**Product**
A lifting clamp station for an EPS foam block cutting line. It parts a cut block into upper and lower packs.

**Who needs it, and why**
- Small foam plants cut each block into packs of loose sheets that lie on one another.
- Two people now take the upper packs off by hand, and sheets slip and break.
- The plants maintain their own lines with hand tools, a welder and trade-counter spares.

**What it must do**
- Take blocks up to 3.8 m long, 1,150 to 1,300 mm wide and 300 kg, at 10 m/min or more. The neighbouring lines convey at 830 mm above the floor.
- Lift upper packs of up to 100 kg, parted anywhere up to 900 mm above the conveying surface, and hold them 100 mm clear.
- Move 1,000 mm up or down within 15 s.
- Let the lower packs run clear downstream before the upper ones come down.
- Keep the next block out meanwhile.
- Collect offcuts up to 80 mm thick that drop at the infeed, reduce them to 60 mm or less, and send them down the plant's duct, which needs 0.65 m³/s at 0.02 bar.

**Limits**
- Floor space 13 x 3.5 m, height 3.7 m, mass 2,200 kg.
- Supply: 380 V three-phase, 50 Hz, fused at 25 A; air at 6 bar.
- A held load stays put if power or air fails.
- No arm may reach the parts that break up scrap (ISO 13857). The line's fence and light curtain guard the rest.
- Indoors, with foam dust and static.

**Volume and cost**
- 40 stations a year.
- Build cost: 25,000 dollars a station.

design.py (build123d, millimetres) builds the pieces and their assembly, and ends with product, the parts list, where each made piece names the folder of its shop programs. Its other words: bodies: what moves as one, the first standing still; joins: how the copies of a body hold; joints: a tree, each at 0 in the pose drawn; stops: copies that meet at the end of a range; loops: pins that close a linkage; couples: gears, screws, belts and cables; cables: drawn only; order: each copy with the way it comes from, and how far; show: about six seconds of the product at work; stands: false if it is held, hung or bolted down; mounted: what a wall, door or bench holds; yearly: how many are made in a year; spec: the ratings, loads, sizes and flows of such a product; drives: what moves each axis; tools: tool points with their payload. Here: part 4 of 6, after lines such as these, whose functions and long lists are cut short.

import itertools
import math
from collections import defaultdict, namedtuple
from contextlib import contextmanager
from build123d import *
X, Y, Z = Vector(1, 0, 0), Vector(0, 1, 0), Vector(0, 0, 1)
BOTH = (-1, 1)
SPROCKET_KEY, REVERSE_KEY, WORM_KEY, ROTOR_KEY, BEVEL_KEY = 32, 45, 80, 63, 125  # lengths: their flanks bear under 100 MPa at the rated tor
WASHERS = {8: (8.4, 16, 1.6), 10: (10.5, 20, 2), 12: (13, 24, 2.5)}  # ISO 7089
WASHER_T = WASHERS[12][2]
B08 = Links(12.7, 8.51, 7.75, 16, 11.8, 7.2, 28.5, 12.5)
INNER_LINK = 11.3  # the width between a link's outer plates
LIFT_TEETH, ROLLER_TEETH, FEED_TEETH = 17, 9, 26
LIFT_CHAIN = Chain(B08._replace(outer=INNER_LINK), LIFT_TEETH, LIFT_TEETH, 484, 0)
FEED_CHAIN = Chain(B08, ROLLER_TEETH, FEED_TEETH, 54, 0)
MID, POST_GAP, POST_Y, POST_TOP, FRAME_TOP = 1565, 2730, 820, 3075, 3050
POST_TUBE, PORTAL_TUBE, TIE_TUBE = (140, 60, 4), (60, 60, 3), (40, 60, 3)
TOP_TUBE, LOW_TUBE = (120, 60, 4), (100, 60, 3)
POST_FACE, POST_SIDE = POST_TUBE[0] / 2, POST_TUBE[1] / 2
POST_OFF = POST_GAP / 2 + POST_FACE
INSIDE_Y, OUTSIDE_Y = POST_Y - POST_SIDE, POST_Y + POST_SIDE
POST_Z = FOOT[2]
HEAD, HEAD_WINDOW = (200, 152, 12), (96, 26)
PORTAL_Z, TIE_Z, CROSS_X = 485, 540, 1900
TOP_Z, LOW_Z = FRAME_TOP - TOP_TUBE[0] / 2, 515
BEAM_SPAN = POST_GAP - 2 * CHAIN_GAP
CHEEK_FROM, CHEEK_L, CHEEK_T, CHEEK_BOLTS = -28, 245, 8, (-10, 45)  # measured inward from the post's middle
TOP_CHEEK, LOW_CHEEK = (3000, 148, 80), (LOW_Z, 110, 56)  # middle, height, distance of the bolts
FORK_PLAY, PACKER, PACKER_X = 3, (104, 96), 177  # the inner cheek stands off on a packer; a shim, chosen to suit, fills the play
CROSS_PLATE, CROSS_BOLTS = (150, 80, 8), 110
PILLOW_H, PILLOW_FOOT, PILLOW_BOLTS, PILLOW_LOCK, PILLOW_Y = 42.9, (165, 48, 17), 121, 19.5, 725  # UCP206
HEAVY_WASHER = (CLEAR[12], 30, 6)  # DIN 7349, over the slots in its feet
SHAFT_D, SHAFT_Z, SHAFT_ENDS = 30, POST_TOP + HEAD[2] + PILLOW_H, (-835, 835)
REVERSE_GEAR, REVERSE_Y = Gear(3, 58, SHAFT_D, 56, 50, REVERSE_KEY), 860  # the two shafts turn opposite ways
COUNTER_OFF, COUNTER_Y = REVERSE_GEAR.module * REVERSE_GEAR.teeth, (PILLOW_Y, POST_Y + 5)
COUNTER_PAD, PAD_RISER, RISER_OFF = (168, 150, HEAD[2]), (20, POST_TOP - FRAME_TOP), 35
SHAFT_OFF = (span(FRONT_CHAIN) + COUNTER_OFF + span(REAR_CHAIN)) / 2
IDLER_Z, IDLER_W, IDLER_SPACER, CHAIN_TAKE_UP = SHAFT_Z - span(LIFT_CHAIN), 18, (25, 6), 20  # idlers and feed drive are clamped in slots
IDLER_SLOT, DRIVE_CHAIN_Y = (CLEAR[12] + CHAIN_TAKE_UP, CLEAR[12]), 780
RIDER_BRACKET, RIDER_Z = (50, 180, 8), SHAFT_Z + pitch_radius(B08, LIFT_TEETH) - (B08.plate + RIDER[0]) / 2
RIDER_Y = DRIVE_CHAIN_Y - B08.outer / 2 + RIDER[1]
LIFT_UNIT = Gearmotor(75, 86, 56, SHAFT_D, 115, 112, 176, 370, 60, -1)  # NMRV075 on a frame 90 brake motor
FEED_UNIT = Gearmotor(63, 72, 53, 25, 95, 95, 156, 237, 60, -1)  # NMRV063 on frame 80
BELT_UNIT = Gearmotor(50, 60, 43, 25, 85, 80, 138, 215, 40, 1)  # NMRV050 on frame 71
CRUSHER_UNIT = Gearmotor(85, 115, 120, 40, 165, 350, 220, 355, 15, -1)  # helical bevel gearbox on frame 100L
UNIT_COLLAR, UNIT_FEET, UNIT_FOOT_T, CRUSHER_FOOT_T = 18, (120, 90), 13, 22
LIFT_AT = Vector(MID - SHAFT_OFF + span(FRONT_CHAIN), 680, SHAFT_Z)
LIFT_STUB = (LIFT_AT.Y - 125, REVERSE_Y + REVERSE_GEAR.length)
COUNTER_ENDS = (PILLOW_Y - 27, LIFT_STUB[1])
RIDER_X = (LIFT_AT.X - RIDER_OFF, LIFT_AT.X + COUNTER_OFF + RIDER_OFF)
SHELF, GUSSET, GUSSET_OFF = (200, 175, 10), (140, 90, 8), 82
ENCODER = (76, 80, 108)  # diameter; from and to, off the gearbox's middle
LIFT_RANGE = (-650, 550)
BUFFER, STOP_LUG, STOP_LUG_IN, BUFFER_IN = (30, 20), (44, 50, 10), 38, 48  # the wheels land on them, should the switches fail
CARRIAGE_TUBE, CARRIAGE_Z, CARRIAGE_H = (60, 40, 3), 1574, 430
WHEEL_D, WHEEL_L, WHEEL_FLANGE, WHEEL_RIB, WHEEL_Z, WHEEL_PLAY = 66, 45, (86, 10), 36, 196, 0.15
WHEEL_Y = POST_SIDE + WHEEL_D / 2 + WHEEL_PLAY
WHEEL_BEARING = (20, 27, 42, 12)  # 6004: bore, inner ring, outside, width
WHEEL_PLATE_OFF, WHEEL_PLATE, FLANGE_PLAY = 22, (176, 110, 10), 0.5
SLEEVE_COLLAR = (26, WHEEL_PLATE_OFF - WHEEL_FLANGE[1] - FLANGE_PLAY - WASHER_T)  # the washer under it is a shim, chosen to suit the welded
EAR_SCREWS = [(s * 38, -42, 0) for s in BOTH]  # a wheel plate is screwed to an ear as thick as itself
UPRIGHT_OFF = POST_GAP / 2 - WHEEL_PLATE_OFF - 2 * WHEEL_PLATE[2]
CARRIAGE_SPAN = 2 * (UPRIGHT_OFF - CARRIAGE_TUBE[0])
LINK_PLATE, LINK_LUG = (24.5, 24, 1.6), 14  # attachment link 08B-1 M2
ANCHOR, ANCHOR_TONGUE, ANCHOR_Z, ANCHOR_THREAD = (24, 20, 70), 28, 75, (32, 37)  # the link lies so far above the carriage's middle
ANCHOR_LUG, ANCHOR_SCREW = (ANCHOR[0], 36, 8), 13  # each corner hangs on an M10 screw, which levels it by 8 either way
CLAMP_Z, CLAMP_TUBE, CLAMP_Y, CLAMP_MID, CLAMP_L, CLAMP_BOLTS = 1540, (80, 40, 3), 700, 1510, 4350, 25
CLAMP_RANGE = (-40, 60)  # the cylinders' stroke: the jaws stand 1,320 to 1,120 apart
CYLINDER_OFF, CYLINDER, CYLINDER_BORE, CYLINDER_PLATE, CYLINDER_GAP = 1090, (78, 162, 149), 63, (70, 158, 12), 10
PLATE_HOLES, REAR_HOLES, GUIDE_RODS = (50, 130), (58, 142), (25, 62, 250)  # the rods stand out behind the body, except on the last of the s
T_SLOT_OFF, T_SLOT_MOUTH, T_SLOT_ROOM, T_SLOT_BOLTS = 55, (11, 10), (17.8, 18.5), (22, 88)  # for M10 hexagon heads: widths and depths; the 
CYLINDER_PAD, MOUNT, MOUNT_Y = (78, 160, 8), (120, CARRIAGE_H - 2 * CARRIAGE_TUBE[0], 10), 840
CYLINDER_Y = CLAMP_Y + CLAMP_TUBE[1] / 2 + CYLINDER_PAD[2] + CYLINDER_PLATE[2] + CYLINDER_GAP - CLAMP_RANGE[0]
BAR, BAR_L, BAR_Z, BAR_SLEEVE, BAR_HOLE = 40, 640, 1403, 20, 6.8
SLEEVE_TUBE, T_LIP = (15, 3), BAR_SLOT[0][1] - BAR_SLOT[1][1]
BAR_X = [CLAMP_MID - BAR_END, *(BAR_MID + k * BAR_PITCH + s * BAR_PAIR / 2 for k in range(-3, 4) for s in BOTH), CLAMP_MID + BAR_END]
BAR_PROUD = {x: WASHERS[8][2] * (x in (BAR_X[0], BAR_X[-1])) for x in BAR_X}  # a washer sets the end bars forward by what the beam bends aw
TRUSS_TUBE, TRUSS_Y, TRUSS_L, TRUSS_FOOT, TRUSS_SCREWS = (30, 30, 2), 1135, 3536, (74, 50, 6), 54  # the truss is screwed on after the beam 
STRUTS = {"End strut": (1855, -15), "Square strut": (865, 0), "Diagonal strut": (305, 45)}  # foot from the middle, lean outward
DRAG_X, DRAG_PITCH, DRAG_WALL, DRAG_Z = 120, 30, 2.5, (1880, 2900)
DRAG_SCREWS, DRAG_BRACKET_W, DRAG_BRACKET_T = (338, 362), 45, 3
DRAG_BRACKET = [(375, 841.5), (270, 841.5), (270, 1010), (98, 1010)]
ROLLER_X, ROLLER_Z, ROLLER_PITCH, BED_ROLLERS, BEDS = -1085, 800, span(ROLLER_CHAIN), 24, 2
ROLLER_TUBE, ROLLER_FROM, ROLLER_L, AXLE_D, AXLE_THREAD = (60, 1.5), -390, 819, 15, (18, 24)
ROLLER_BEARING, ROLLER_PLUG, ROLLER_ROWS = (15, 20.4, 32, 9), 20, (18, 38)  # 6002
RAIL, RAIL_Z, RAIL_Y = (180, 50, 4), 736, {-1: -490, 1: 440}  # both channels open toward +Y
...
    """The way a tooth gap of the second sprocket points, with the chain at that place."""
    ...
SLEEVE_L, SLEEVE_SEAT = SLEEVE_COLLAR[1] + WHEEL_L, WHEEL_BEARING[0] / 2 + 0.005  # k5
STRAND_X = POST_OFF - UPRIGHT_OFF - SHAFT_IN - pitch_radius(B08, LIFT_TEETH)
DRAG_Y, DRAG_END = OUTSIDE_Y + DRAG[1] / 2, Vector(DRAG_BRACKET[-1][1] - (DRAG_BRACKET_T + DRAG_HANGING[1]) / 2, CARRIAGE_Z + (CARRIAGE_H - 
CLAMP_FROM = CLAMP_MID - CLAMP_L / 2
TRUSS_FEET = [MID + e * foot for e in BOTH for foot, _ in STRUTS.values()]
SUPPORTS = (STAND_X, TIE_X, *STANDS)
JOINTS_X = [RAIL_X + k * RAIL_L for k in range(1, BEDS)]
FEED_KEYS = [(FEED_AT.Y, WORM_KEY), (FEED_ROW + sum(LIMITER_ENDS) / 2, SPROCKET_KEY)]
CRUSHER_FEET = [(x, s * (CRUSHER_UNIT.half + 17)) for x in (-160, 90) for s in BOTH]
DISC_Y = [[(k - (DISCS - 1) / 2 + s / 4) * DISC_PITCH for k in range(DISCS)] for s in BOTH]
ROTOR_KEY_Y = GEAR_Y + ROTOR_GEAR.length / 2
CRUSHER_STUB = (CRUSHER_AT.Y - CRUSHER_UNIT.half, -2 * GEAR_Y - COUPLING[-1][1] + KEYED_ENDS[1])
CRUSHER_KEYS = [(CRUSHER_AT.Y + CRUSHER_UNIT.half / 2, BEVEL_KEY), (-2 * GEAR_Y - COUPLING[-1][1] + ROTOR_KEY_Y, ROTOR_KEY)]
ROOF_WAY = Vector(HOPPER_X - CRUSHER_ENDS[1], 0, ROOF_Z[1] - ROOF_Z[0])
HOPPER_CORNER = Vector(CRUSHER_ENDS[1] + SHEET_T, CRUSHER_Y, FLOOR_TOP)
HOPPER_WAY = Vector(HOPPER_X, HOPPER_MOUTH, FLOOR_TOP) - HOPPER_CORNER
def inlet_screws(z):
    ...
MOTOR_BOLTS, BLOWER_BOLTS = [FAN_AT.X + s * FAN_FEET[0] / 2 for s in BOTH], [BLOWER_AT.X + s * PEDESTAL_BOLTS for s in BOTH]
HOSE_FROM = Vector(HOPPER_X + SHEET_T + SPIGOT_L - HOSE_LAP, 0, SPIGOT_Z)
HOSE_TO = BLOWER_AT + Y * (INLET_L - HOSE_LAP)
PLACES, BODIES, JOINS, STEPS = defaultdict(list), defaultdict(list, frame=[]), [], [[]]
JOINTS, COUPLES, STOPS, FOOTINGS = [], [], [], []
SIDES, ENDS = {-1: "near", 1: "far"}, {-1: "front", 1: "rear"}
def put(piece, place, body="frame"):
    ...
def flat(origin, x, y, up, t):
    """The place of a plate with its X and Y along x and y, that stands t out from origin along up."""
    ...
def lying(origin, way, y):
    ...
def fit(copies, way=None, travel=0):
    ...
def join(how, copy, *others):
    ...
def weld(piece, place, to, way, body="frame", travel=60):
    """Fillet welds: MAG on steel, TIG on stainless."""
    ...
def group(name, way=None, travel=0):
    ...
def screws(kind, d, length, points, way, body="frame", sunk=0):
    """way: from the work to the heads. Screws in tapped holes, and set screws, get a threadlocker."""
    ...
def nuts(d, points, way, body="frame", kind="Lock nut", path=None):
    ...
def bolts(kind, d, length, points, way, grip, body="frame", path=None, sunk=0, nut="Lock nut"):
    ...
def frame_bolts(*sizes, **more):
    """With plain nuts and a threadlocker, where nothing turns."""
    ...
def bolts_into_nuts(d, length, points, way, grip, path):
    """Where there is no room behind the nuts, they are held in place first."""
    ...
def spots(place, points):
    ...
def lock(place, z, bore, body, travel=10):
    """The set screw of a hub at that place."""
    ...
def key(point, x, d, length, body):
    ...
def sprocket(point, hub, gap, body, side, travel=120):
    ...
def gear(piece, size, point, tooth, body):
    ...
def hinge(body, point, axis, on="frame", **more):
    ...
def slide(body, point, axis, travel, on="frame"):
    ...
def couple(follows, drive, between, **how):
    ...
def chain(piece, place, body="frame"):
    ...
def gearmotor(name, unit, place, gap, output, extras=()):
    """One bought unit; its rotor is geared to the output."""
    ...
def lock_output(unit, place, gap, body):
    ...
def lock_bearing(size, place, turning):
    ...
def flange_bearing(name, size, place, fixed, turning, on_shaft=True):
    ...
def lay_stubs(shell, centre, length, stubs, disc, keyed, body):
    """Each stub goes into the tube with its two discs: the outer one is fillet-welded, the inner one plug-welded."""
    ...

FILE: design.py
def lay_crusher_box():
    back = CRUSHER_ENDS[1]
    with group("crusher box"):
        floor = fit(put("Crusher floor", at((back, 0, FLOOR_Z), Z, X)))
        sides = [weld("Crusher side", flat((CRUSHER_X, s * CRUSHER_Y, 0), X, Z, Y * s, CRUSHER_T), [floor], Y * s) for s in BOTH]
        weld("Counter plate", at((COUNTER_X, 0, FLOOR_TOP + COUNTER_PLATE[1] / 2), X, Y), [floor, *sides], Z, travel=CRUSHER_H)
        screen = weld("Crusher screen", flat((SCREEN_X, -CRUSHER_Y, 0), X, Z, Y, 2 * CRUSHER_Y), [floor, *sides], Z, travel=CRUSHER_H)
        walls = []
        for s in BOTH:
            corner, way = [Vector(p.X, s * p.Y, p.Z) for p in (HOPPER_CORNER, HOPPER_WAY.normalized())]
            walls.append(weld("Hopper wall", flat(corner, way, Z, way.cross(Z) * s, SHEET_T), [floor], X))
        roof = weld("Hopper roof", at((back, 0, ROOF_Z[0]), ROOF_WAY.cross(Y), ROOF_WAY), [screen, *walls], X)
        outlet = weld("Hopper end", at((HOPPER_X, 0, SPIGOT_Z), X, Y), [floor, roof, *walls], X)
        weld("Hose spigot", at((HOPPER_X + SHEET_T, 0, SPIGOT_Z), X), [outlet], X)
        weld("Mouth bar", at((MOUTH_X, 0, FLOOR_TOP + MOUTH_BAR[1] / 2), X, Y), [floor, *sides], -X)
        weld("Mouth tie", at((MOUTH_X, -CRUSHER_Y, CRUSHER_H - MOUTH_TIE[1] / 2), Y, X), sides, -X)
        bases = [weld(piece, flat((CRUSHER_X, s * WALL_Y, 0), X, Y * s, Z, BASE_T), [side], Y * s) for s, side, piece in zip(BOTH, sides, ("Drive base", "Guard base"))]
        for x, y in CRUSHER_FEET:  # they bring the gearbox in line with the lower rotor
            weld("Gearbox pad", lying((CRUSHER_X - x, CRUSHER_AT.Y + y, BASE_T), X, Z), bases[:1], Z)
    FOOTINGS.extend(bases)


def slot_cover(s, travel):
    place = lying((CRUSHER_X - s * SLOT_COVER_W / 2, s * SLOT_COVER_Y[s], BASE_T), X * s, Z)
    fit(put("Slot cover", place), Y * s, travel)
    screws("Button screw", 8, 10, spots(place, [(out, GUARD_T, SLOT_COVER_W / 2 + x) for x, out in SLOT_COVER_SCREWS]), Z)


def lay_crusher():
    lay_crusher_box()
    bodies = [hinge(body, (CRUSHER_X, 0, z), Y) for body, z in zip(("upper rotor", "crusher"), ROTOR_Z)]
    rotors = list(zip(bodies, ROTOR_Z, (-Z, Z.rotate(Axis.Y, 180 / ROTOR_GEAR.teeth))))
    for (body, z, keyed), near, row, way in list(zip(rotors, ("Idle", "Keyed"), DISC_Y, (Y, -Y)))[::-1]:
        with group(f"{body} with its discs", Z, 420):
            shell = fit(put("Rotor tube", at((CRUSHER_X, -ROTOR_L / 2, z), Y, keyed), body))
            for k, y in enumerate(row):
                place = at(Vector(CRUSHER_X, y, z) - way * DISC[2] / 2, way, X.rotate(Axis.Y, 15 * k))
                weld("Crusher disc", place, [shell], Y, body, ROTOR_L / 2 - y + 10)
            lay_stubs(shell, (CRUSHER_X, 0, z), ROTOR_L, (f"{near} rotor stub", "Keyed rotor stub"), "Rotor end disc", keyed, body)
    for s in BOTH:
        out = Y * s
        with group(f"{SIDES[s]} bearing plate", out, 180):
            closer = fit(put("Bearing plate", flat((CRUSHER_X, s * WALL_Y, 0), X, Z, out, BEARING_PLATE[2])))
            weld("Lifting eye", flat((CRUSHER_X - BEARING_PLATE[2] / 2, s * (BEARING_Y + LIFTING_EYE[2]), PLATE_BOLT_Z), -out, Z, X, BEARING_PLATE[2]), [closer], out)
        for body, z, _ in rotors:
            bolts("Bolt", 14, 50, *flange_bearing("Rotor bearing", UCFL208, lying((CRUSHER_X, s * BEARING_Y, z), out, Z), "frame", body), UCFL208.flange + BEARING_Y - CRUSHER_Y,
                  path=[out * -45, Z * 400])
        fit(put("Lid ledge", lying((LEDGE_X - s * LEDGE_L / 2, s * CRUSHER_Y, 0), X * s, Z)), Z, 60)
        for length, face, places in ((25, WALL_Y, LEDGE_BOLTS[:1]), (35, BEARING_Y, LEDGE_BOLTS[1:])):
            bolts("Bolt", 10, length, [(LEDGE_X + x, s * face, PLATE_BOLT_Z) for x in places], out, face - CRUSHER_Y + SHEET_T, path=[out * -80, Z * 100])
    slot_cover(1, 100)
    foot = Vector(CRUSHER_X, -WALL_Y, BASE_T)
    with group("side cover", -Y, 170):
        cover = fit(put("Side cover", at(foot + X * (SIDE_COVER_X[1] - GUARD_T / 2), -X, -Y)))
        for s, along in zip(BOTH, SIDE_COVER_X):
            weld("Side cover end", flat(foot + X * along, X * s, Z, -Y, SIDE_COVER_W), [cover], X * s)
    screws("Button screw", 8, 10, [foot + Vector(along, -SIDE_COVER_W / 2, GUARD_T) for along in SIDE_COVER_SCREWS], Z)
    fit(put("Crusher lid", place := at((LEDGE_X, 0, CRUSHER_H), Z, X)), Z, 60)
    screws("Button screw", 6, 12, spots(place, grid(*LID_SCREWS, LID[2])), Z)
    couple(*bodies, [gear("Rotor gear", ROTOR_GEAR, (CRUSHER_X, GEAR_Y, z), keyed, body) for body, z, keyed in rotors], ratio=-1)
    body, z, keyed = rotors[1]
    place, hub = at(CRUSHER_AT, Y, -X), at((CRUSHER_X, -GEAR_Y, z), -Y, keyed)
    key((CRUSHER_X, -ROTOR_KEY_Y, z), keyed, ROTOR_D, ROTOR_KEY, body)
    fit(put("Slip coupling", hub, body), -Y, 90)
    with group("crusher drive shaft", -Y, 100):
        fit(put("Crusher drive shaft", at((CRUSHER_X, CRUSHER_STUB[0], z), Y, keyed), body))
        key((CRUSHER_X, CRUSHER_KEYS[1][0], z), keyed, ROTOR_D, ROTOR_KEY, body)
    for along in COUPLING_LOCKS:
        lock(hub, along, ROTOR_D, body, 30)
    slot_cover(-1, 340)
    key((CRUSHER_X, CRUSHER_KEYS[0][0], z), keyed, CRUSHER_UNIT.bore, BEVEL_KEY, body)
    fit(gearmotor("Crusher", CRUSHER_UNIT, place, keyed, body), -Y, 280)
    lock_output(CRUSHER_UNIT, place, keyed, body)
    screws("Bolt", 12, 40, spots(place, [(x, CRUSHER_FOOT_T - CRUSHER_UNIT.size, y) for x, y in CRUSHER_FEET]), Z)
    fit(put("Guard wing", flat(wing := Vector(CRUSHER_X + GUARD_R, WALL_Y, BASE_T), X, Y, Z, WING_H)), X, 40)
    screws("Button screw", 6, 12, [wing + Vector(x, GUARD_T, z) for x, z in WING_SCREWS], Y)
    for s, name in zip(BOTH, ("Coupling", "Gear")):
        out, foot = Y * s, Vector(CRUSHER_X, s * GUARD_Y, BASE_T)
        with group(f"{name.lower()} guard", Z, 480):
            band = fit(put(f"{name} guard band", flat(foot, X, Z, out, GUARD_W[s])))
            weld(f"{name} guard face", flat(foot + out * GUARD_W[s], X, Z, out, GUARD_T), [band], out)
            weld("Guard back", flat(foot, X, Z, -out, GUARD_T), [band], -out)
        screws("Button screw", 8, 10, [foot + Vector(e * GUARD_SCREW, s * GUARD_W[s] / 2, GUARD_T) for e in BOTH], Z)

def lay_scrap_belt():
    wall, tubes = BELT_Y + SIDE_T, []

    def nuts_inside(kind, d, length, places, s, face, grip):
        """The nuts come in from below, between the belt and the side's flange."""
        for z in sorted({z for _, z in places}):
            path = [Y * s * -14, Z * (SIDE_FOOT + 15 - z), Y * s * -40, Z * -200]
            frame_bolts(kind, d, length, [(x, s * face, z) for x, height in places if height == z], Y * s, grip, path=path)

    def bolt_up(s):
        nuts_inside("Bolt", 8, 16, [(x, BED_BOLT_Z) for x in BED_BOLTS], s, wall, SIDE_T + BED_T)
        FOOTINGS.extend(fit([put("Belt leg", lying((x - s * BELT_LEG_W / 2, s * wall, 0), X * s, Z)) for x in BELT_LEG_X], Y * s, 60))
        nuts_inside("Bolt", 8, 16, list(itertools.product(BELT_LEG_X, BELT_LEG_BOLTS)), s, wall + BELT_LEG_T, SIDE_T + BELT_LEG_T)

    with group("scrap belt", -X, 300):
        fit(put("Far belt side", lying((BELT_ENDS[0], BELT_Y, 0), X, Z)))
        for k, x in enumerate(BED_X, 1):
            with group(f"bed {k}", -Y, 30):
                sheet = fit(put("Belt bed", lying((x, 0, 0), X, Z)))
                for rib in BED_RIBS:
                    weld("Belt rib", at((x + rib, -RIB_L / 2, BED_TOP - BED_T - RIB_TUBE[1] / 2), Y, X), [sheet], -Z)
        bolt_up(1)
        for x, body, piece in zip(DRUM_X, ("scrap belt", "head drum"), ("Tail drum shaft", "Drum stub")):
            hinge(body, (x, 0, DRUM_Z), Y)
            with group(f"{body} with its stubs", -Y, 250):
                tubes.append(fit(put("Drum tube", at((x, -DRUM_L / 2, DRUM_Z), Y, Z), body)))
                lay_stubs(tubes[-1], (x, 0, DRUM_Z), DRUM_L, ("Drum stub", piece), "Drum disc", Z, body)
        belt = fit(put("Scrap belt", at((DRUM_X[0], 0, DRUM_Z), Y, X)), -Y, 1500)
        couple("head drum", "scrap belt", tubes[::-1], belt=belt)
        fit(put("Near belt side", lying((BELT_ENDS[1], -BELT_Y, 0), -X, Z)), -Y, 200)
        bolt_up(-1)
        for x, body in zip(DRUM_X, ("scrap belt", "head drum")):
            for s in BOTH:
                seats, way = flange_bearing("Drum bearing", UCFL205, lying((x, s * wall, DRUM_Z), Y * s, -X if x == DRUM_X[0] else Z), "frame", body)
                bolts_into_nuts(14, 35, seats, way, UCFL205.flange + SIDE_T, [X * math.copysign(200, x)] if x == DRUM_X[0] else [way * -2, Z * 300])
        for s in BOTH:
            jack = Vector(JACK_X, s * wall, DRUM_Z)
            fit(put("Jack block", lying(jack, Z, Y * s)), Y * s, 40)
            bolts("Cap screw", 8, 45, [(JACK_X, s * (wall + JACK[1]), z) for z in JACK_BOLTS], Y * s, JACK[1] + SIDE_T)
            nuts(10, [jack + Vector(JACK[0] / 2, s * JACK_Y, 0)], X, kind="Nut")
            screws("Bolt", 10, 100, [(DRUM_X[0] + UCFL205.width / 2 - 2 + 100, s * (wall + JACK_Y), DRUM_Z)], X)
        key((DRUM_X[0], BELT_AT.Y, DRUM_Z), Z, DRUM_SHAFT, WORM_KEY, "scrap belt")
        place, stay = at(BELT_AT, Y, -Z), Vector(DRUM_X[0], wall + TORQUE_SLEEVE, DRUM_Z)
        with group("belt drive", Y, 140):
            fit(gearmotor("Belt", BELT_UNIT, place, Z, "scrap belt"))
            fit(put("Torque arm", at(stay, Y, X)), -Y, 30)
            screws("Cap screw", 8, 20, spots(at(stay, Y, X), bolt_circle(BELT_UNIT.circle)), -Y)
        lock_output(BELT_UNIT, place, Z, "scrap belt")
        fit(put("Torque sleeve", at(stay + X * TORQUE_ARM, -Y)), Z, 100)
        bolts("Bolt", 10, 80, [stay + X * TORQUE_ARM + Y * TORQUE_T], Y, TORQUE_T + TORQUE_SLEEVE + SIDE_T)
        for s in BOTH:
            fit(put("Belt skirt", place := lying((BELT_ENDS[s < 0], s * BELT_Y, 0), X * s, Z)), Z, 200)
            fit(put("Skirt bar", place * Pos(-SKIRT_T - SKIRT_BAR[0] / 2, SKIRT_Z, 0)), Y * -s, 30)
            bolts("Button screw", 6, 20, spots(place, [(-SKIRT_T - SKIRT_BAR[0], SKIRT_Z, along) for along in SKIRT_SCREWS]), Y * -s, SKIRT_BAR[0] + SKIRT_T + SIDE_T)
            fit(put("Mouth guard", flat((MOUTH_GUARD_X, s * wall, MOUTH_GUARD_Z[0]), X, Y * s, Z, MOUTH_GUARD_Z[1] - MOUTH_GUARD_Z[0])), Y * s, 60)
            screws("Button screw", 6, 12, [(MOUTH_GUARD_X + x, s * (wall + GUARD_T), z) for x, z in MOUTH_SCREWS], Y * s)
        for piece, x, t, places in (("Tail cover", BELT_ENDS[0], BED_T, TAIL_COVER_SCREWS), *[("Belt tray", x, TRAY_T, TRAY_SCREWS) for x in TRAY_X]):
            fit(put(piece, flat((x, -TRAY_W / 2, SIDE_FOOT), X, Z, Y, TRAY_W)), [Z * -30, X * -300] if piece == "Tail cover" else -Z, 40)
            screws("Button screw", 6, 12, [(x + along, s * TRAY_Y, SIDE_FOOT - t) for along in places for s in BOTH], -Z)
        for piece, x, places in (("Belt hood", HOOD_X, HOOD_SCREWS), ("Entry hood", ENTRY_X, ENTRY_SCREWS)):
            fit(put(piece, flat((x, -HOOD_W / 2, SIDE_TOP), X, Z, Y, HOOD_W)), Z, 60)
            frame_bolts("Button screw", 6, 12, [(x + along, s * HOOD_Y, SIDE_TOP + HOOD_T) for along in places for s in BOTH], Z, HOOD_T + SIDE_T)


def leg_cap(x, s, to):
    weld("Leg cap", at((x, s * LEG_Y, RAIL_BOTTOM - LEG_CAP[2]), Z, X), [to], Z)


def lay_stands():
    with group("front stand", Z, 600):
        z = RAIL_BOTTOM - STAND_BEAM[1] / 2
        beam = fit(put("Stand beam", at((STAND_X, STAND_Y, z), -Y, X)))
        for s in BOTH:
            y = s * (STAND_Y - STAND_LEG[1] / 2)
            weld("Stand cap", at((STAND_X, s * STAND_Y, z), Y * s, X), [beam], Y * s)
            leg = weld("Stand leg", at((STAND_X, y, LEG_FOOT[2]), Z, X), [beam], -Z)
            FOOTINGS.append(weld("Stand foot", at((STAND_X, y, 0), Z, X), [leg], -Z))
        weld("Stand lug", flat(RAM_REAR - Y * LUG_T / 2, X, Z, Y, LUG_T), [beam], -X)
    for k, x in enumerate(STANDS, 1):
        with group(f"stand {k}", Z, 50):
            legs = [fit(put("Conveyor leg", at((x, -LEG_Y, LEG_FOOT[2]), Z, X)))]
            ties = [weld("Conveyor tie", at((x, LEG_TUBE[1] / 2 - LEG_Y, z), Y, X), legs, Y) for z in LEG_TIES]
            legs.append(weld("Conveyor leg", at((x, LEG_Y, LEG_FOOT[2]), Z, X), ties, Y))
            for s, leg in zip(BOTH, legs):
                FOOTINGS.append(weld("Leg foot", at((x, s * LEG_Y, 0), Z, X), [leg], -Z))
                leg_cap(x, s, leg)


def post_place(e, s, z=0):
    return at((MID + e * POST_OFF, s * POST_Y, z), Z, X * -e)


def end_stops(e, s):
    """Down or up, height, and the face of the post. All four chains move as one, so the front posts end the way up."""
    return [(-1, BUFFER_Z[0], -s)] + [(1, BUFFER_Z[1], 1)] * (e < 0)


def fork_bolts(e, s, cheeks=(TOP_CHEEK, LOW_CHEEK)):
    """On a post's outer face."""
    return [Vector(MID + e * (POST_OFF - x), s * OUTSIDE_Y, z + k * pitch / 2) for z, _, pitch in cheeks for k in BOTH for x in CHEEK_BOLTS]


def lay_end_frame(e):
    with group(f"{ENDS[e]} frame", Z if e < 0 else X, 700 if e < 0 else 400):
        if e < 0:
            x, z = PORTAL_TUBE[1] / 2, FRAME_TOP - PORTAL_TUBE[0] / 2
            header = fit(put("Portal header", at((x, -POST_Y, z), Y, Z)))
            held = {s: [weld("Portal leg", at((x, s * POST_Y, PORTAL_Z), Z, Y * s), [header], Y * s)] for s in BOTH}
        for s in BOTH:
            piece, place = f"{SIDES[s].title()} {ENDS[e]} post", post_place(e, s, POST_Z)
            if e < 0:
                post = weld(piece, place, held[s], X)
            elif s < 0:
                post = fit(put(piece, place))
                ties = [weld("Rear tie", at((TIE_X, -INSIDE_Y, z), Y, X), [post], Y) for z in (TIE_Z, FRAME_TOP - TIE_TUBE[1] / 2)]
                for rail in BOTH:
                    leg_cap(TIE_X, rail, weld("Rail chair", at((TIE_X, rail * LEG_Y, CHAIR_Z), Z, X), ties[:1], Z))
            else:
                post = weld(piece, place, ties, Y)
            FOOTINGS.append(weld("Post foot", post_place(e, s), [post], -Z))
            for k, z, face in end_stops(e, s):
                weld("Stop lug", flat((MID + e * POST_OFF, s * POST_Y + face * POST_SIDE, z), X * -e, Y * face, Z * k, STOP_LUG[2]), [post], Y * face)
            for bolt in fork_bolts(e, s):
                weld("Crush sleeve", at(bolt, Y * -s), [post], Y * s, travel=70)
            weld("Post head", flat(post_place(e, s, POST_TOP).position, X * -e, Y * -s, Z, HEAD[2]), [post], Z)


def lay_gantry():
    lay_end_frame(-1)
    for s in BOTH:
        for piece, z, name, (middle, *_) in (("Top beam", TOP_Z, "Top cheek", TOP_CHEEK), (f"{SIDES[s].title()} low rail", LOW_Z, "Low cheek", LOW_CHEEK)):
            with group(f"{SIDES[s]} beam with its {name.lower()}s", X, 220):
                beam = fit(put(piece, lying((MID - BEAM_SPAN / 2, s * POST_Y, z), X, Y * s)))
                for e in BOTH:
                    out, post = Y * s, Vector(MID + e * POST_OFF, s * POST_Y, middle)
                    weld(name, flat(post + out * POST_SIDE, X * -e, Z, out, CHEEK_T), [beam], out)
                    packer = weld("Cheek packer", flat((post.X - e * PACKER_X, s * INSIDE_Y, z), X, Z, -out, FORK_PLAY), [beam], -out)
                    weld(name, flat(post - out * (POST_SIDE + FORK_PLAY), X * -e, Z, -out, CHEEK_T), [packer], -out)
                if s > 0 and piece == "Top beam":
                    under = LIFT_AT - Z * (LIFT_UNIT.size + SHELF[2])
                    shelf = weld("Gearbox shelf", at(under, Z, X), [beam], -Y)
                    for e in BOTH:
                        weld("Shelf gusset", flat((under.X + e * GUSSET_OFF, INSIDE_Y, under.Z), -Y, -Z, X * e, GUSSET[2]), [beam, shelf], -Z, travel=120)
                    pad = Vector(LIFT_AT.X + COUNTER_OFF, sum(COUNTER_Y) / 2, POST_TOP)
                    risers = [weld("Pad riser", at(pad + Vector(e * RISER_OFF, -COUNTER_PAD[1] / 2, -PAD_RISER[1] / 2), Y, X), [beam], Z) for e in BOTH]
                    weld("Countershaft pad", at(pad, Z, X), risers, Z)
                    for x in RIDER_X:
                        weld("Rider bracket", flat((x, RIDER_Y, FRAME_TOP), X, Z, Y, RIDER_BRACKET[2]), [beam], Z)
    lay_end_frame(1)
    for e, s, (shim, size) in itertools.product(BOTH, BOTH, (("Top shim", TOP_CHEEK), ("Low shim", LOW_CHEEK))):
        fit(put(shim, flat((MID + e * POST_OFF, s * INSIDE_Y, size[0]), X * -e, Z, Y * -s, FORK_PLAY)), [Z * -160, X * e * -200, Y * s * 200])
        frame_bolts("Cap screw", 12, 100, [bolt + Y * s * CHEEK_T for bolt in fork_bolts(e, s, [size])], Y * s, POST_TUBE[1] + FORK_PLAY + 2 * CHEEK_T, path=[Y * s * -130])
    with group("cross beam", Z, 150):
        beam = fit(put("Cross beam", at((CROSS_X, CROSS_PLATE[2] - INSIDE_Y, TOP_Z), Y, X)))
        for s in BOTH:
            weld("Cross plate", flat((CROSS_X, s * INSIDE_Y, TOP_Z), X, Z, Y * -s, CROSS_PLATE[2]), [beam], Y * s)
    for s in BOTH:
        frame_bolts("Cap screw", 12, 25, [(CROSS_X + e * CROSS_BOLTS / 2, s * (INSIDE_Y + TOP_TUBE[2]), TOP_Z) for e in BOTH], Y * s, TOP_TUBE[2] + CROSS_PLATE[2], sunk=TOP_TUBE[1])


def roller(body, x, z, gap, way, travel, on="frame", kind="Roller", axle=True):
    """Gives the sprocket head. The tube's ends are swaged onto the cups."""
    length = ROLLER_L if kind == "Roller" else GATE_ROLLER_L
    hinge(body, (x, 0, z), Y, on)
    with group(body, way, travel):
        shell, rings, cups = fit(put(f"{kind} tube", at((x, ROLLER_FROM, z), Y), body)), [], []
        for piece, y, inward in (("Roller head", ROLLER_FROM, Y), ("Roller cap", ROLLER_FROM + length, -Y)):
            cups.append(join("crimp", put(piece, at((x, y, z), inward, gap), body), shell))
            rings.append(put(f"{piece} ring", at((x, y, z), inward), on))
            fit([cups[-1], rings[-1]], -inward, 30)
        if axle:
            fit(put(f"{kind} axle", at((x, RAIL_Y[-1] + RAIL[2] if kind == "Roller" else -GATE_Y, z), Y), on), Y, 1200)
        if kind != "Roller":
            fit(put("Gate spacer", at((x, -GATE_Y, z), Y), on), -Y, 40)
    return cups[0]


def row(k):
    return ROLLER_FROM - ROLLER_ROWS[k % 2]


def lay_conveyor():
    heads, lift = [], Z * 110
    for bed, (name, way) in enumerate((("infeed", [lift, X * -RAIL_L]), ("outfeed", [lift, Z * 200]))):
        numbers = range(bed * BED_ROLLERS, (bed + 1) * BED_ROLLERS)
        with group(f"{name} bed", way):
            rail = fit(put(f"Far {name} rail", lying((RAIL_X + bed * RAIL_L, RAIL_Y[1], RAIL_Z), X, Y)))
            if not bed:
                weld("Pivot plate", flat((ROLLER_X, RAIL_Y[1] + RAIL[1], RAIL_Z), X, Z, Y, PIVOT_PLATE[2]), [rail], Y)
            for k in numbers:
                heads.append(roller(f"roller {k + 1}", ROLLER_X + k * ROLLER_PITCH, ROLLER_Z, Z * (-1) ** k, -Y, 150, axle=k > 0))
            fixed = [ROLLER_X + k * ROLLER_PITCH for k in numbers if k]
            screws("Button screw", 8, 16, [(x, RAIL_Y[1] + RAIL[2], ROLLER_Z) for x in fixed], Y)
            with group(f"near {name} rail", -Y, 150):
                rail = fit(put(f"Near {name} rail", lying((RAIL_X + bed * RAIL_L, RAIL_Y[-1], RAIL_Z), X, Y)))
                if bed:
                    weld("Axle stay", flat((LAST_X, RAIL_Y[-1] + RAIL[1], RAIL_Z), X, Z, -Y, AXLE_STAY[2]), [rail], Y)
            screws("Button screw", 8, 16, [(x, RAIL_Y[-1], ROLLER_Z) for x in fixed], -Y)
    for s in BOTH:
        for x in SUPPORTS:
            seat = STAND_BEAM[2] if x == STAND_X else LEG_CAP[2]
            frame_bolts("Cap screw", 10, 20 if x == STAND_X else 25, [(x + k * SEAT_BOLTS / 2, RAIL_Y[s] + SEAT_IN, RAIL_BOTTOM - seat) for k in BOTH], -Z, seat + RAIL[2], sunk=STAND_BEAM[1] * (x == STAND_X))
        fit([put("Splice plate", flat((x, RAIL_Y[s] + RAIL[2], SPLICE_Z), X, Z, Y, SPLICE[2])) for x in JOINTS_X], Y, 60)
        screws("Button screw", 8, 12, [(joint + x, RAIL_Y[s], SPLICE_Z + z) for joint in JOINTS_X for x, z in SPLICE_HOLES], -Y)
    body, place = hinge("feed", FEED_AT, Y), at(FEED_AT, -Y, Z)
    run = at((LAST_X, row(len(heads) - 1), ROLLER_Z), Y, -Z)
    gap, plate_at = second_gap(FEED_CHAIN, run), flat((LAST_X, RAIL_Y[-1], FEED_AT.Z), X, Z, -Y, FEED_PLATE[2])
    with group("feed drive", -Y, 160):
        fit(put("Feed shaft", at((LAST_X, FEED_STUB[0], FEED_AT.Z), Y, gap), body))
        key(FEED_AT, gap, FEED_UNIT.bore, WORM_KEY, body)
        fit(gearmotor("Feed", FEED_UNIT, place, gap, body), -Y, 150)
        lock_output(FEED_UNIT, place, gap, body)
        fit(put("Feed plate", plate_at), Y, 130)
        screws("Cap screw", 8, 20, spots(plate_at, bolt_circle(FEED_UNIT.circle)), Y)
        key((LAST_X, FEED_KEYS[1][0], FEED_AT.Z), gap, FEED_UNIT.bore, SPROCKET_KEY, body)
        driver = fit(put("Torque limiter", hub := at((LAST_X, FEED_ROW, FEED_AT.Z), Y, gap), body), Y, 80)
        lock(hub, LIMITER_LOCK, FEED_UNIT.bore, body)
    bolts("Bolt", 10, 25, [(LAST_X + x, RAIL_Y[-1] - FEED_PLATE[2], z) for x, z in FEED_BOLTS], -Y, FEED_PLATE[2] + RAIL[2])
    couple(f"roller {len(heads)}", body, [heads[-1], driver], belt=chain("Feed chain", run))
    seat = Vector(LAST_X, RAIL_Y[-1], FEED_AT.Z)
    with group("feed guard", Y, 160):
        band = fit(put("Feed guard band", flat(seat - X * FEED_GUARD_W / 2, Y, Z, X, FEED_GUARD_W)))
        for e in BOTH:
            weld("Feed guard cheek", flat(seat + X * e * FEED_GUARD_W / 2, Y, Z, X * e, GUARD_T), [band], X * e)
    screws("Button screw", 6, 12, [seat + Vector(x, GUARD_T, z) for x, z in FEED_GUARD_SCREWS], Y)
    for k in reversed(range(len(heads) - 1)):
        link = chain("Roller chain", at((ROLLER_X + k * ROLLER_PITCH, row(k), ROLLER_Z), Y * -(-1) ** k, X))
        couple(f"roller {k + 1}", f"roller {k + 2}", heads[k:k + 2], belt=link)
    return heads[0]


def lay_gate(pivot_head):
    pivot, heads = Vector(ROLLER_X, 0, ROLLER_Z), [pivot_head]
    body, middle = hinge("gate", pivot, -Y, range=[0, 90]), GATE_Y + ARM_TUBE[1] / 2
    cross, outside, across = pivot + GATE_CROSS, GATE_Y + ARM_TUBE[1], LEVER_WAY.cross(Y)
    heights = [ROLLER_Z + k * GATE_PITCH for k in range(1, GATE_ROLLERS + 1)]

    bearings = [lying(pivot + Y * s * outside, Y * s, X) for s in BOTH]
    collars = [lying((ROLLER_X, RAIL_Y[s] + (RAIL[1] + PIVOT_PLATE[2]) * (s > 0), ROLLER_Z), Y * s, -X) for s in BOTH]
    with group("gate with its rollers", -X, 450):
        with group("gate frame"):
            bar = fit(put("Gate cross tube", at(cross - Y * GATE_Y, Y, LEVER_WAY), body))
            weld("Gate lug", at(RAM_FRONT - Y * LUG_T / 2, Y, -across), [bar], across, body)
            for s in BOTH:
                lever = weld("Gate lever", at(pivot + Vector(-ARM_TUBE[0] / 2, s * middle, LEVER_Z), LEVER_WAY, across), [bar], Y * s, body)
                weld("Gate arm", lying(pivot + Vector(0, s * middle, ARM_FROM), Z, Y * s), [lever], X, body)
        for place in bearings:
            seats, way = flange_bearing("Gate bearing", KFL002, place, body, "frame", on_shaft=False)
            bolts("Button screw", 6, 20, seats, way, KFL002.flange + ARM_TUBE[2], body, [way * -45])
        for k, z in enumerate(heights, 1):
            heads.append(roller(f"gate roller {k}", ROLLER_X, z, Z * (-1) ** k, -X, 100, body, "Gate roller"))
        for s in BOTH:
            fit([put("Arm sleeve", at((ROLLER_X, s * outside, z), Y * -s), body) for z in heights], Y * s, ARM_TUBE[1])
            screws("Cap screw", 8, 45, [(ROLLER_X, s * outside, z) for z in heights], Y * s, body)
    fit([put("Collar", place) for place in collars], X, 120)
    fit(put("Pivot axle", at(pivot - Y * PIVOT_L / 2, Y)), -Y, PIVOT_L + 10)
    for collar, bearing in zip(collars, bearings):
        lock(collar, COLLAR[1] / 2, AXLE_D, "frame")
        lock_bearing(KFL002, bearing, "frame")
    for k in range(GATE_ROLLERS):
        link = chain("Middle gate chain" if k % 2 else "Gate chain", at((ROLLER_X, row(k + 1), ROLLER_Z + k * GATE_PITCH), Y, Z), body)
        couple(f"gate roller {k + 1}", f"gate roller {k}" if k else "roller 1", [heads[k + 1], heads[k]], belt=link)
    swing = hinge("gate cylinder", RAM_REAR, Y)
    ram = slide("gate ram", RAM_FRONT, X, [0, RAM_STROKE], swing)
    fit([put("Gate cylinder barrel", at(RAM_REAR, -X, Z), swing), put("Gate cylinder rod", at(RAM_REAR - X * RAM_STROKE, -X, Z), ram)], -Z, 100)
    fit([put("Clevis spacer", at(RAM_REAR + Y * s * (LUG_T + 0.5) / 2, Y * s), swing) for s in BOTH], -Z, 60)
    for piece, point, width, on in (("Clevis screw", RAM_REAR, CLEVIS[0], swing), ("Shoulder screw", RAM_FRONT, 2 * RAM_PIN, ram)):
        fit(put(piece, at(point - Y * width / 2, -Y), on), -Y, width + 23)
        nuts(12, [point + Y * width / 2], Y, on)


def pillow_block(x, y, body, way):
    place = lying((x, y, SHAFT_Z), -way, Z)
    fit([put("Pillow block", place), put("Pillow block ring", place, body)], way, 200)
    lock(place, PILLOW_LOCK, SHAFT_D, body)


def bolt_down(x, blocks):
    """The slots in the feet line the shafts up, and set the gears' backlash."""
    for y in blocks:
        seats = [Vector(x + k * PILLOW_BOLTS / 2, y, POST_TOP + HEAD[2] + PILLOW_FOOT[2]) for k in BOTH]
        fit([put("Heavy washer", at(seat)) for seat in seats], Z, 80)
        screws("Bolt", 12, 35, [seat + Z * HEAVY_WASHER[2] for seat in seats], Z)


def drive_sprocket(x, gap, body):
    return sprocket((x, DRIVE_CHAIN_Y, SHAFT_Z), -Y, gap, body, Y, 170)


def lay_lift_drive():
    """Gives the lift sprockets and the idlers by end and side."""
    wheels, driven = {}, {}
    for e in BOTH:
        x = MID + e * SHAFT_OFF
        body = hinge(f"{ENDS[e]} shaft", (x, 0, SHAFT_Z), Y)
        with group(body, Z, 120):
            fit(put("Lift shaft", at((x, SHAFT_ENDS[0], SHAFT_Z), Y, -Z), body))
            for s in BOTH:
                pillow_block(x, s * PILLOW_Y, body, Y * s)
                if s > 0:
                    driven[e] = drive_sprocket(x, -Z, body)
                wheels[e, s] = sprocket((x, s * POST_Y, SHAFT_Z), Y * -s, -Z, body, Y * s)
        bolt_down(x, (-PILLOW_Y, PILLOW_Y))
    seats = [Vector(x, RIDER_Y + RIDER_BRACKET[2], RIDER_Z) for x in RIDER_X]
    fit([put("Chain rider", at(seat - Y * RIDER_BRACKET[2], -Y)) for seat in seats], Z, 150)
    fit([put("Washer M10", at(seat, Y)) for seat in seats], Y, 20)
    screws("Bolt", 10, 35, [seat + Y * WASHERS[10][2] for seat in seats], Y)
    body, place = hinge("lift drive", LIFT_AT, Y), at(LIFT_AT, -Y, X)
    with group("lift drive", Z, 200):
        fit(put("Lift drive shaft", at((LIFT_AT.X, LIFT_STUB[0], SHAFT_Z), Y, Z), body))
        key(LIFT_AT, Z, SHAFT_D, WORM_KEY, body)
        fit(gearmotor("Lift", LIFT_UNIT, place, Z, body, ("brake",)), -Y, 200)
        lock_output(LIFT_UNIT, place, Z, body)
        drivers = {-1: drive_sprocket(LIFT_AT.X, Z, body)}
        fit([put("Encoder body", place), put("Encoder hub", place, body)], -Y, 80)
        lock(place, ENCODER[2] + 7, SHAFT_D, body)
        screws("Cap screw", 8, 40, spots(place, [bolt_circle(LIFT_UNIT.circle, ENCODER[1] + 3)[3]]), -Y)
    for e in BOTH:
        bolts_into_nuts(10, 35, [LIFT_AT + Vector(e * UNIT_FEET[0] / 2, s * UNIT_FEET[1] / 2, -LIFT_UNIT.size - SHELF[2]) for s in BOTH], -Z, SHELF[2] + UNIT_FOOT_T, [X * e * 40, Y * -300])
    x, timed = LIFT_AT.X + COUNTER_OFF, Z.rotate(Axis.Y, 20.5 * 360 / REVERSE_GEAR.teeth)  # in mesh with both gear and chain
    counter = hinge("countershaft", (x, DRIVE_CHAIN_Y, SHAFT_Z), Y)
    with group(counter, Z, 120):
        fit(put("Countershaft", at((x, COUNTER_ENDS[0], SHAFT_Z), Y, timed), counter))
        drivers[1] = drive_sprocket(x, timed, counter)
        for y, s in zip(COUNTER_Y, BOTH):
            pillow_block(x, y, counter, Y * s)
    bolt_down(x, COUNTER_Y)
    gears = [gear("Reversing gear", REVERSE_GEAR, (centre, REVERSE_Y, SHAFT_Z), tooth, on) for centre, tooth, on in ((x, timed, counter), (LIFT_AT.X, Z, body))]
    links = {e: chain(f"{ENDS[e].title()} drive chain", at((start, DRIVE_CHAIN_Y, SHAFT_Z), Y * -e, X * e)) for e, start in zip(BOTH, (LIFT_AT.X, x))}
    couple(body, "front shaft", [drivers[-1], driven[-1]], belt=links[-1])
    couple(counter, body, gears, ratio=-1)
    couple("rear shaft", counter, [driven[1], drivers[1]], belt=links[1])
    idlers = {}
    for e, s in wheels:
        centre = Vector(MID + e * SHAFT_OFF, s * POST_Y, IDLER_Z)
        body, gap = hinge(f"{SIDES[s]} {ENDS[e]} idler", centre, Y), second_gap(LIFT_CHAIN, lift_chain_place(e, s))
        for face in BOTH:
            fit(put("Idler spacer", at(centre + Y * face * IDLER_W / 2, Y * face)), [Y * -face * (IDLER_W + IDLER_SPACER_L) / 2, X * -e * 100])
        idlers[e, s] = put("Idler sprocket", at(centre, Y, gap), body)
        fit([idlers[e, s], put("Idler ring", at(centre - Y * IDLER_W / 2, Y))], X * -e, 100)
        fit([put("Washer M12", at(centre + Y * face * POST_SIDE, Y * face)) for face in BOTH], X * -e, 100)
        bolts("Cap screw", 12, 80, [centre + Y * s * (POST_SIDE + WASHER_T)], Y * s, POST_TUBE[1] + 2 * WASHER_T, path=[Y * s * -20, X * -e * 130, Z * 900])
    return wheels, idlers


def lift_chain_place(e, s):
    return at((MID + e * SHAFT_OFF, s * POST_Y, SHAFT_Z), Y * e, -Z)

def lay_carriage(s, wheels, idlers):
    out, y = Y * s, s * POST_Y
    body = slide("lift" if s < 0 else "far lift", (MID, y, CARRIAGE_Z), Z, LIFT_RANGE)
    with group(f"{SIDES[s]} carriage", out, 200):
        rails = [lying((MID - CARRIAGE_SPAN / 2, y, CARRIAGE_Z + k * (CARRIAGE_H - CARRIAGE_TUBE[0]) / 2), X, out) for k in BOTH]
        bottom = fit(put("Carriage bottom tube", rails[0], body))
        mounts = [flat((MID + e * (CYLINDER_OFF + CYLINDER[0] / 2), s * CYLINDER_Y, CLAMP_Z), out, Z, X * e, MOUNT[2]) for e in BOTH]
        top = weld("Carriage top tube", rails[1], [weld("Cylinder mount", place, [bottom], Z, body) for place in mounts], Z, body)
        for e in BOTH:
            stile = weld("Carriage upright", at((MID + e * (UPRIGHT_OFF - CARRIAGE_TUBE[0] / 2), y, CARRIAGE_Z - CARRIAGE_H / 2), Z, X), [bottom, top], X * e, body)
            face = Vector(MID + e * UPRIGHT_OFF, y, CARRIAGE_Z)
            weld("Anchor lug", flat(face, X * e, Y, -Z, ANCHOR_LUG[2]), [stile], X * e, body)
            fit(put("Nut M10", at(face + X * e * ANCHOR_SCREW, Z, Y), body), X * e, 40)
            fit(put("Chain anchor", at(face + Z * (ANCHOR_Z + ANCHOR_TONGUE / 2 - ANCHOR[2]), Z, X * e), body), X * e, 40)
            screws("Bolt", 10, 50, [face + Vector(e * ANCHOR_SCREW, 0, -ANCHOR_LUG[2])], -Z, body)
            for k in BOTH:
                ear = face + Z * k * WHEEL_Z
                weld("Wheel ear", flat(ear, Y, Z * k, X * e, WHEEL_PLATE[2]), [stile], X * e, body)
                fit(put("Wheel plate", flat(ear + X * e * WHEEL_PLATE[2], Y, Z * k, X * e, WHEEL_PLATE[2]), body), X * e, 40)
                screws("Cap screw", 8, 30, [ear + Vector(2 * e * WHEEL_PLATE[2], across, k * up) for across, up, _ in EAR_SCREWS], X * e, body)
    for e in BOTH:
        way, seats, treads = X * e, [], {}
        for k in BOTH:
            for face in BOTH:
                seat = Vector(MID + e * (POST_GAP / 2 - WHEEL_PLATE_OFF + WASHER_T), y + s * face * WHEEL_Y, CARRIAGE_Z + k * WHEEL_Z)
                fit(put("Washer M12", at(seat, -way), body), out * face, 60)
                back = seat + way * SLEEVE_COLLAR[1]
                name = hinge(f"{SIDES[s]} {ENDS[e]} {'upper' if k > 0 else 'lower'} {'outer' if face > 0 else 'inner'} wheel", back, X, body)
                with group(name, out * face, 100):
                    tread, sleeve = fit(put("Guide wheel", at(back, way), name)), put("Wheel sleeve", at(seat, way), body)
                    for end, depth in zip(BOTH, (0, WHEEL_L - WHEEL_BEARING[3])):  # the punch bears on both rings of a bearing
                        ring = put("Wheel bearing inner ring", at(back + way * depth, way), body)
                        fit([join("press", put("Wheel bearing outer ring", at(back + way * depth, way), name), tread), ring], way * end, 20)
                        join("press", sleeve, ring)
                        if end < 0:  # the sleeve goes in before the second bearing, while a tube anvil reaches the first inner ring through the wheel
                            fit(sleeve, -way, 50)
                seats.append(seat + way * SLEEVE_L)
                treads[k, face] = tread
        fit([put("Washer M12", at(seat, way), body) for seat in seats], way, 20)
        grip = SLEEVE_L + WASHER_T + WHEEL_PLATE[2]
        fit([put("Washer M12", at(seat - way * grip, -way), body) for seat in seats], -way, 20)
        bolts("Cap screw", 12, 90, [seat + way * WASHER_T for seat in seats], way, grip + 2 * WASHER_T, body)
        link = chain("Lift chain", lift_chain_place(e, s))
        strand = Vector(MID + e * (UPRIGHT_OFF + STRAND_X), y, CARRIAGE_Z + ANCHOR_Z)
        plates = [fit(put("Attachment plate", at(strand + Y * face * INNER_LINK / 2, Y * face, way), body), Y * face, 80) for face in BOTH]
        lugs = [strand - way * LINK_LUG + out * (INNER_LINK / 2 + LINK_PLATE[2]) + Z * k * B08.pitch / 2 for k in BOTH]
        bolts("Cap screw", 4, 25, lugs, out, INNER_LINK + 2 * LINK_PLATE[2], body)
        couple(f"{SIDES[s]} {ENDS[e]} idler", f"{ENDS[e]} shaft", [idlers[e, s], wheels[e, s]], belt=link)
        lead = -LIFT_TEETH * B08.pitch / 360  # mm of lift for a degree of the front shaft
        if e < 0 and s < 0:  # a carriage hangs on both its chains; it is coupled by the front one
            couple("front shaft", body, [wheels[e, s], plates[0]], belt=link, ratio=1 / lead)
        elif e < 0:
            couple(body, "front shaft", [plates[0], wheels[e, s]], belt=link, ratio=lead)
        for k, z, face in end_stops(e, s):
            seat = Vector(MID + e * (POST_OFF - BUFFER_IN), y + face * WHEEL_Y, z)
            buffer = fit(put("Buffer", at(seat, Z * -k)), Z * -k, 25)
            nuts(8, [seat + Z * k * STOP_LUG[2]], Z * k)
            if e < 0:
                STOPS.append({"joint": body, "at": LIFT_RANGE[k > 0], "between": [treads[k, face * s], buffer]})
    place = at((DRAG_X, 0, 0), X * s, out)
    fit([put("Drag chain run", place), put("Drag chain loop", place, body)], out, 120)
    fit(put("Strain relief", place := lying((DRAG_X, s * (OUTSIDE_Y + DRAG_WALL), RELIEF_Z), Z, out)), out, 30)
    screws("Cap screw", 4, 25, spots(place, [(k * RELIEF_SCREWS / 2, RELIEF[1], RELIEF[2] / 2) for k in BOTH]), out)
    fit(put("Drag chain bracket", flat((DRAG_BRACKET[0][0], s * DRAG_BRACKET[0][1], DRAG_END.Y - DRAG_BRACKET_W / 2), X, out, Z, DRAG_BRACKET_W), body), out, 30)
    bolts("Button screw", 6, 16, [(x, s * (DRAG_BRACKET[0][1] + DRAG_BRACKET_T / 2), DRAG_END.Y) for x in DRAG_SCREWS], out, DRAG_BRACKET_T + CARRIAGE_TUBE[2], body, [out * -200])
    frame_bolts("Button screw", 6, 12, [(DRAG_X, s * (DRAG_BRACKET[-1][1] + DRAG_BRACKET_T / 2), DRAG_END.Y)], out, DRAG_BRACKET_T + DRAG_WALL, body)
    return body


def lay_clamp(s, carriage):
    out = Y * s
    body = slide(f"{SIDES[s]} clamp", (MID, s * CLAMP_Y, CLAMP_Z), -out, CLAMP_RANGE, carriage)
    inner, outer = s * (CLAMP_Y - CLAMP_TUBE[1] / 2), s * (CLAMP_Y + CLAMP_TUBE[1] / 2)
    for e in BOTH:
        place = at((MID + e * CYLINDER_OFF, s * CYLINDER_Y, CLAMP_Z), -out, X * e)
        heads = spots(place, [(CYLINDER[0] / 2 - T_SLOT_MOUTH[1], k * T_SLOT_OFF, -z) for z in T_SLOT_BOLTS for k in BOTH])
        seats = [head + X * e * (T_SLOT_MOUTH[1] + MOUNT[2]) for head in heads]
        fit([put("Bolt M10x35", at(head, X * -e, Y), carriage) for head in heads], X * -e, 40)
        pair = fit([put("Guided cylinder body", place, carriage), put("Guided cylinder slide", place * Pos(0, 0, -CLAMP_RANGE[0]), body)], -out, 230)
        fit([put("Washer M10", at(seat, X * e), carriage) for seat in seats], X * e, 24)
        nuts(10, [seat + X * e * WASHERS[10][2] for seat in seats], X * e, carriage)
    STOPS.extend({"joint": body, "at": travel, "between": pair[::-1]} for travel in CLAMP_RANGE)
    pads = [flat((MID + e * CYLINDER_OFF, outer, CLAMP_Z), X, Z, out, CYLINDER_PAD[2]) for e in BOTH]
    with group(f"{SIDES[s]} clamp beam", [out * -200, X * 4600]):
        beam = fit(put("Clamp beam", lying((CLAMP_FROM, s * CLAMP_Y, CLAMP_Z), X, out), body))
        for place in pads:
            weld("Cylinder pad", place, [beam], out, body)
    screws("Cap screw", 10, 20, [(seat.X, outer, seat.Z) for place in pads for seat in spots(place, grid(*PLATE_HOLES))], -out, body)
    studs = [Vector(x, inner, CLAMP_Z + k * CLAMP_BOLTS) for x in BAR_X for k in BOTH]
    fit([put("Bar sleeve", at(stud - out * BAR_SLEEVE, out), body) for stud in studs], -out, 60)
    fit([put("Washer M8", at(stud - out * BAR_SLEEVE, -out), body) for stud in studs if BAR_PROUD[stud.X]], -out, 20)
    fit([put("T-bolt M8x75", at(stud - out * (BAR_SLEEVE + BAR_PROUD[stud.X] + T_LIP), -out, X), body) for stud in studs], -out, 85)
    fit([put("Clamp bar", at((x, inner - s * (BAR_SLEEVE + BAR_PROUD[x] + BAR / 2), BAR_Z), Z, X), body) for x in BAR_X], Z, 200)
    nuts(8, [stud + out * CLAMP_TUBE[1] for stud in studs], out, body, "Flange nut")
    with group(f"{SIDES[s]} truss", out, 460):
        chord = fit(put("Truss chord", at((MID - TRUSS_L / 2, s * TRUSS_Y, CLAMP_Z), X, Z), body))
        for e in BOTH:
            for piece, (foot, angle) in STRUTS.items():
                sin, cos, seat = math.sin(math.radians(angle)), math.cos(math.radians(angle)), Vector(MID + e * foot, outer, CLAMP_Z)
                brace = weld(piece, at(seat + out * TRUSS_FOOT[2], out * cos + X * e * sin, X * e * cos - out * sin), [chord], -out, body)
                weld("Truss foot", at(seat, out, Z), [brace], -out, body)
    seats = [(x, outer - s * CLAMP_TUBE[2], CLAMP_Z + k * TRUSS_SCREWS / 2) for x in TRUSS_FEET for k in BOTH]
    bolts("Cap screw", 6, 20, seats, -out, CLAMP_TUBE[2] + TRUSS_FOOT[2], body, sunk=200)


def lay_blower():
    with group("hose with its clips", X, 70):
        hose = fit(put("Hose", at(HOSE_FROM, Z, X)))
        for point, way in ((HOSE_FROM, X), (HOSE_TO, Y)):
            fit(join("clamp", put("Hose clip", lying(point + way * 15, way, Z)), hose), -way, 40)
    top, place, motor = SKID_TUBE[1], at(BLOWER_AT, -Y, X), at(FAN_AT, -X, -Y)
    seat = top - SKID_TUBE[2]
    fan, rotor = hinge("blower", BLOWER_AT, -Y), hinge("blower rotor", FAN_AT, -Y)
    with group("blower set", -Y, 150):
        with group("blower skid"):
            start = SKID_Y[3] - SKID_TUBE[0] / 2 - 10
            ends = [fit(put("Skid end tube", at((SKID_X[0] - SKID_TUBE[0] / 2, start, top / 2), Y, X)))]
            ties = [weld("Guard skid tube" if y == PULLEY_Y else "Skid tube", lying((SKID_X[0], y, top / 2), X, Z), ends, X) for y in SKID_Y]
            ends.append(weld("Skid end tube", at((SKID_X[1] + SKID_TUBE[0] / 2, start, top / 2), Y, X), ties, X))
        FOOTINGS.extend(ends)
        fit([put("Blower casing", place), put("Blower pedestal", place), put("Blower impeller", place, fan)], Z, 100)
        with group("blower inlet", Y, 60):
            cone = fit(put("Inlet cone", place * Pos(0, 0, INLET_T - CONE_H - INLET_COLLAR[1])))
            inlet = weld("Inlet tube", place * Pos(0, 0, -INLET_L), [cone], Y)
        screws("Button screw", 8, 12, spots(place, inlet_screws(-INLET_COLLAR[1] - INLET_T)), Y)
        bolts("Carriage bolt", 10, 30, [(x, y, seat) for x in BLOWER_BOLTS for y in SKID_Y[0:3:2]], -Z, SKID_TUBE[2] + PEDESTAL_T, sunk=top)
        fit([put("Blower motor frame", motor), put("Blower motor cowl", motor), put("Blower motor rotor", motor, rotor)], Z, 100)
        for e, x in zip(BOTH, MOTOR_BOLTS):
            bolts("Carriage bolt", 10, 30, [(x, y, seat) for y in SKID_Y[1:3]], -Z, SKID_TUBE[2] + FAN_FOOT_T, path=[Z * 16, X * e * 75, Z * 700], sunk=top)
        pulleys = []
        for point, body in ((FAN_AT, rotor), (BLOWER_AT, fan)):
            pulleys.append(fit(put("Pulley", hub := at((point.X, PULLEY_Y, point.Z), -Y, Z), body), -Y, 50))
            lock(hub, PULLEY[1] / 2 - 5, FAN_UNIT.bore, body)
        way = Vector(BLOWER_AT.X - FAN_AT.X, 0, BLOWER_AT.Z - FAN_AT.Z)
        STEPS[-1].append({"put": [belt := put("V-belt", at((FAN_AT.X, PULLEY_Y, FAN_AT.Z), Y, way))], "in_place": "wound"})  # laid on with the motor slid in
        couple(rotor, fan, pulleys, belt=belt)
        with group("belt guard", Z, 560):
            band = fit(put("Belt guard band", flat((BLOWER_AT.X, PULLEY_Y + BELT_GUARD_W / 2, top), X, Z, -Y, BELT_GUARD_W)))
            for piece, face in (("Belt guard face", -1), ("Belt guard back", 1)):
                weld(piece, flat((BLOWER_AT.X, PULLEY_Y + face * BELT_GUARD_W / 2, top), X, Z, Y * face, GUARD_T), [band], Y * face)
        screws("Button screw", 5, 8, [(x, PULLEY_Y, top + GUARD_T) for x in BELT_GUARD_SCREWS], Z)
    join("clamp", hose, "Hose spigot-1", inlet)  # by the two clips
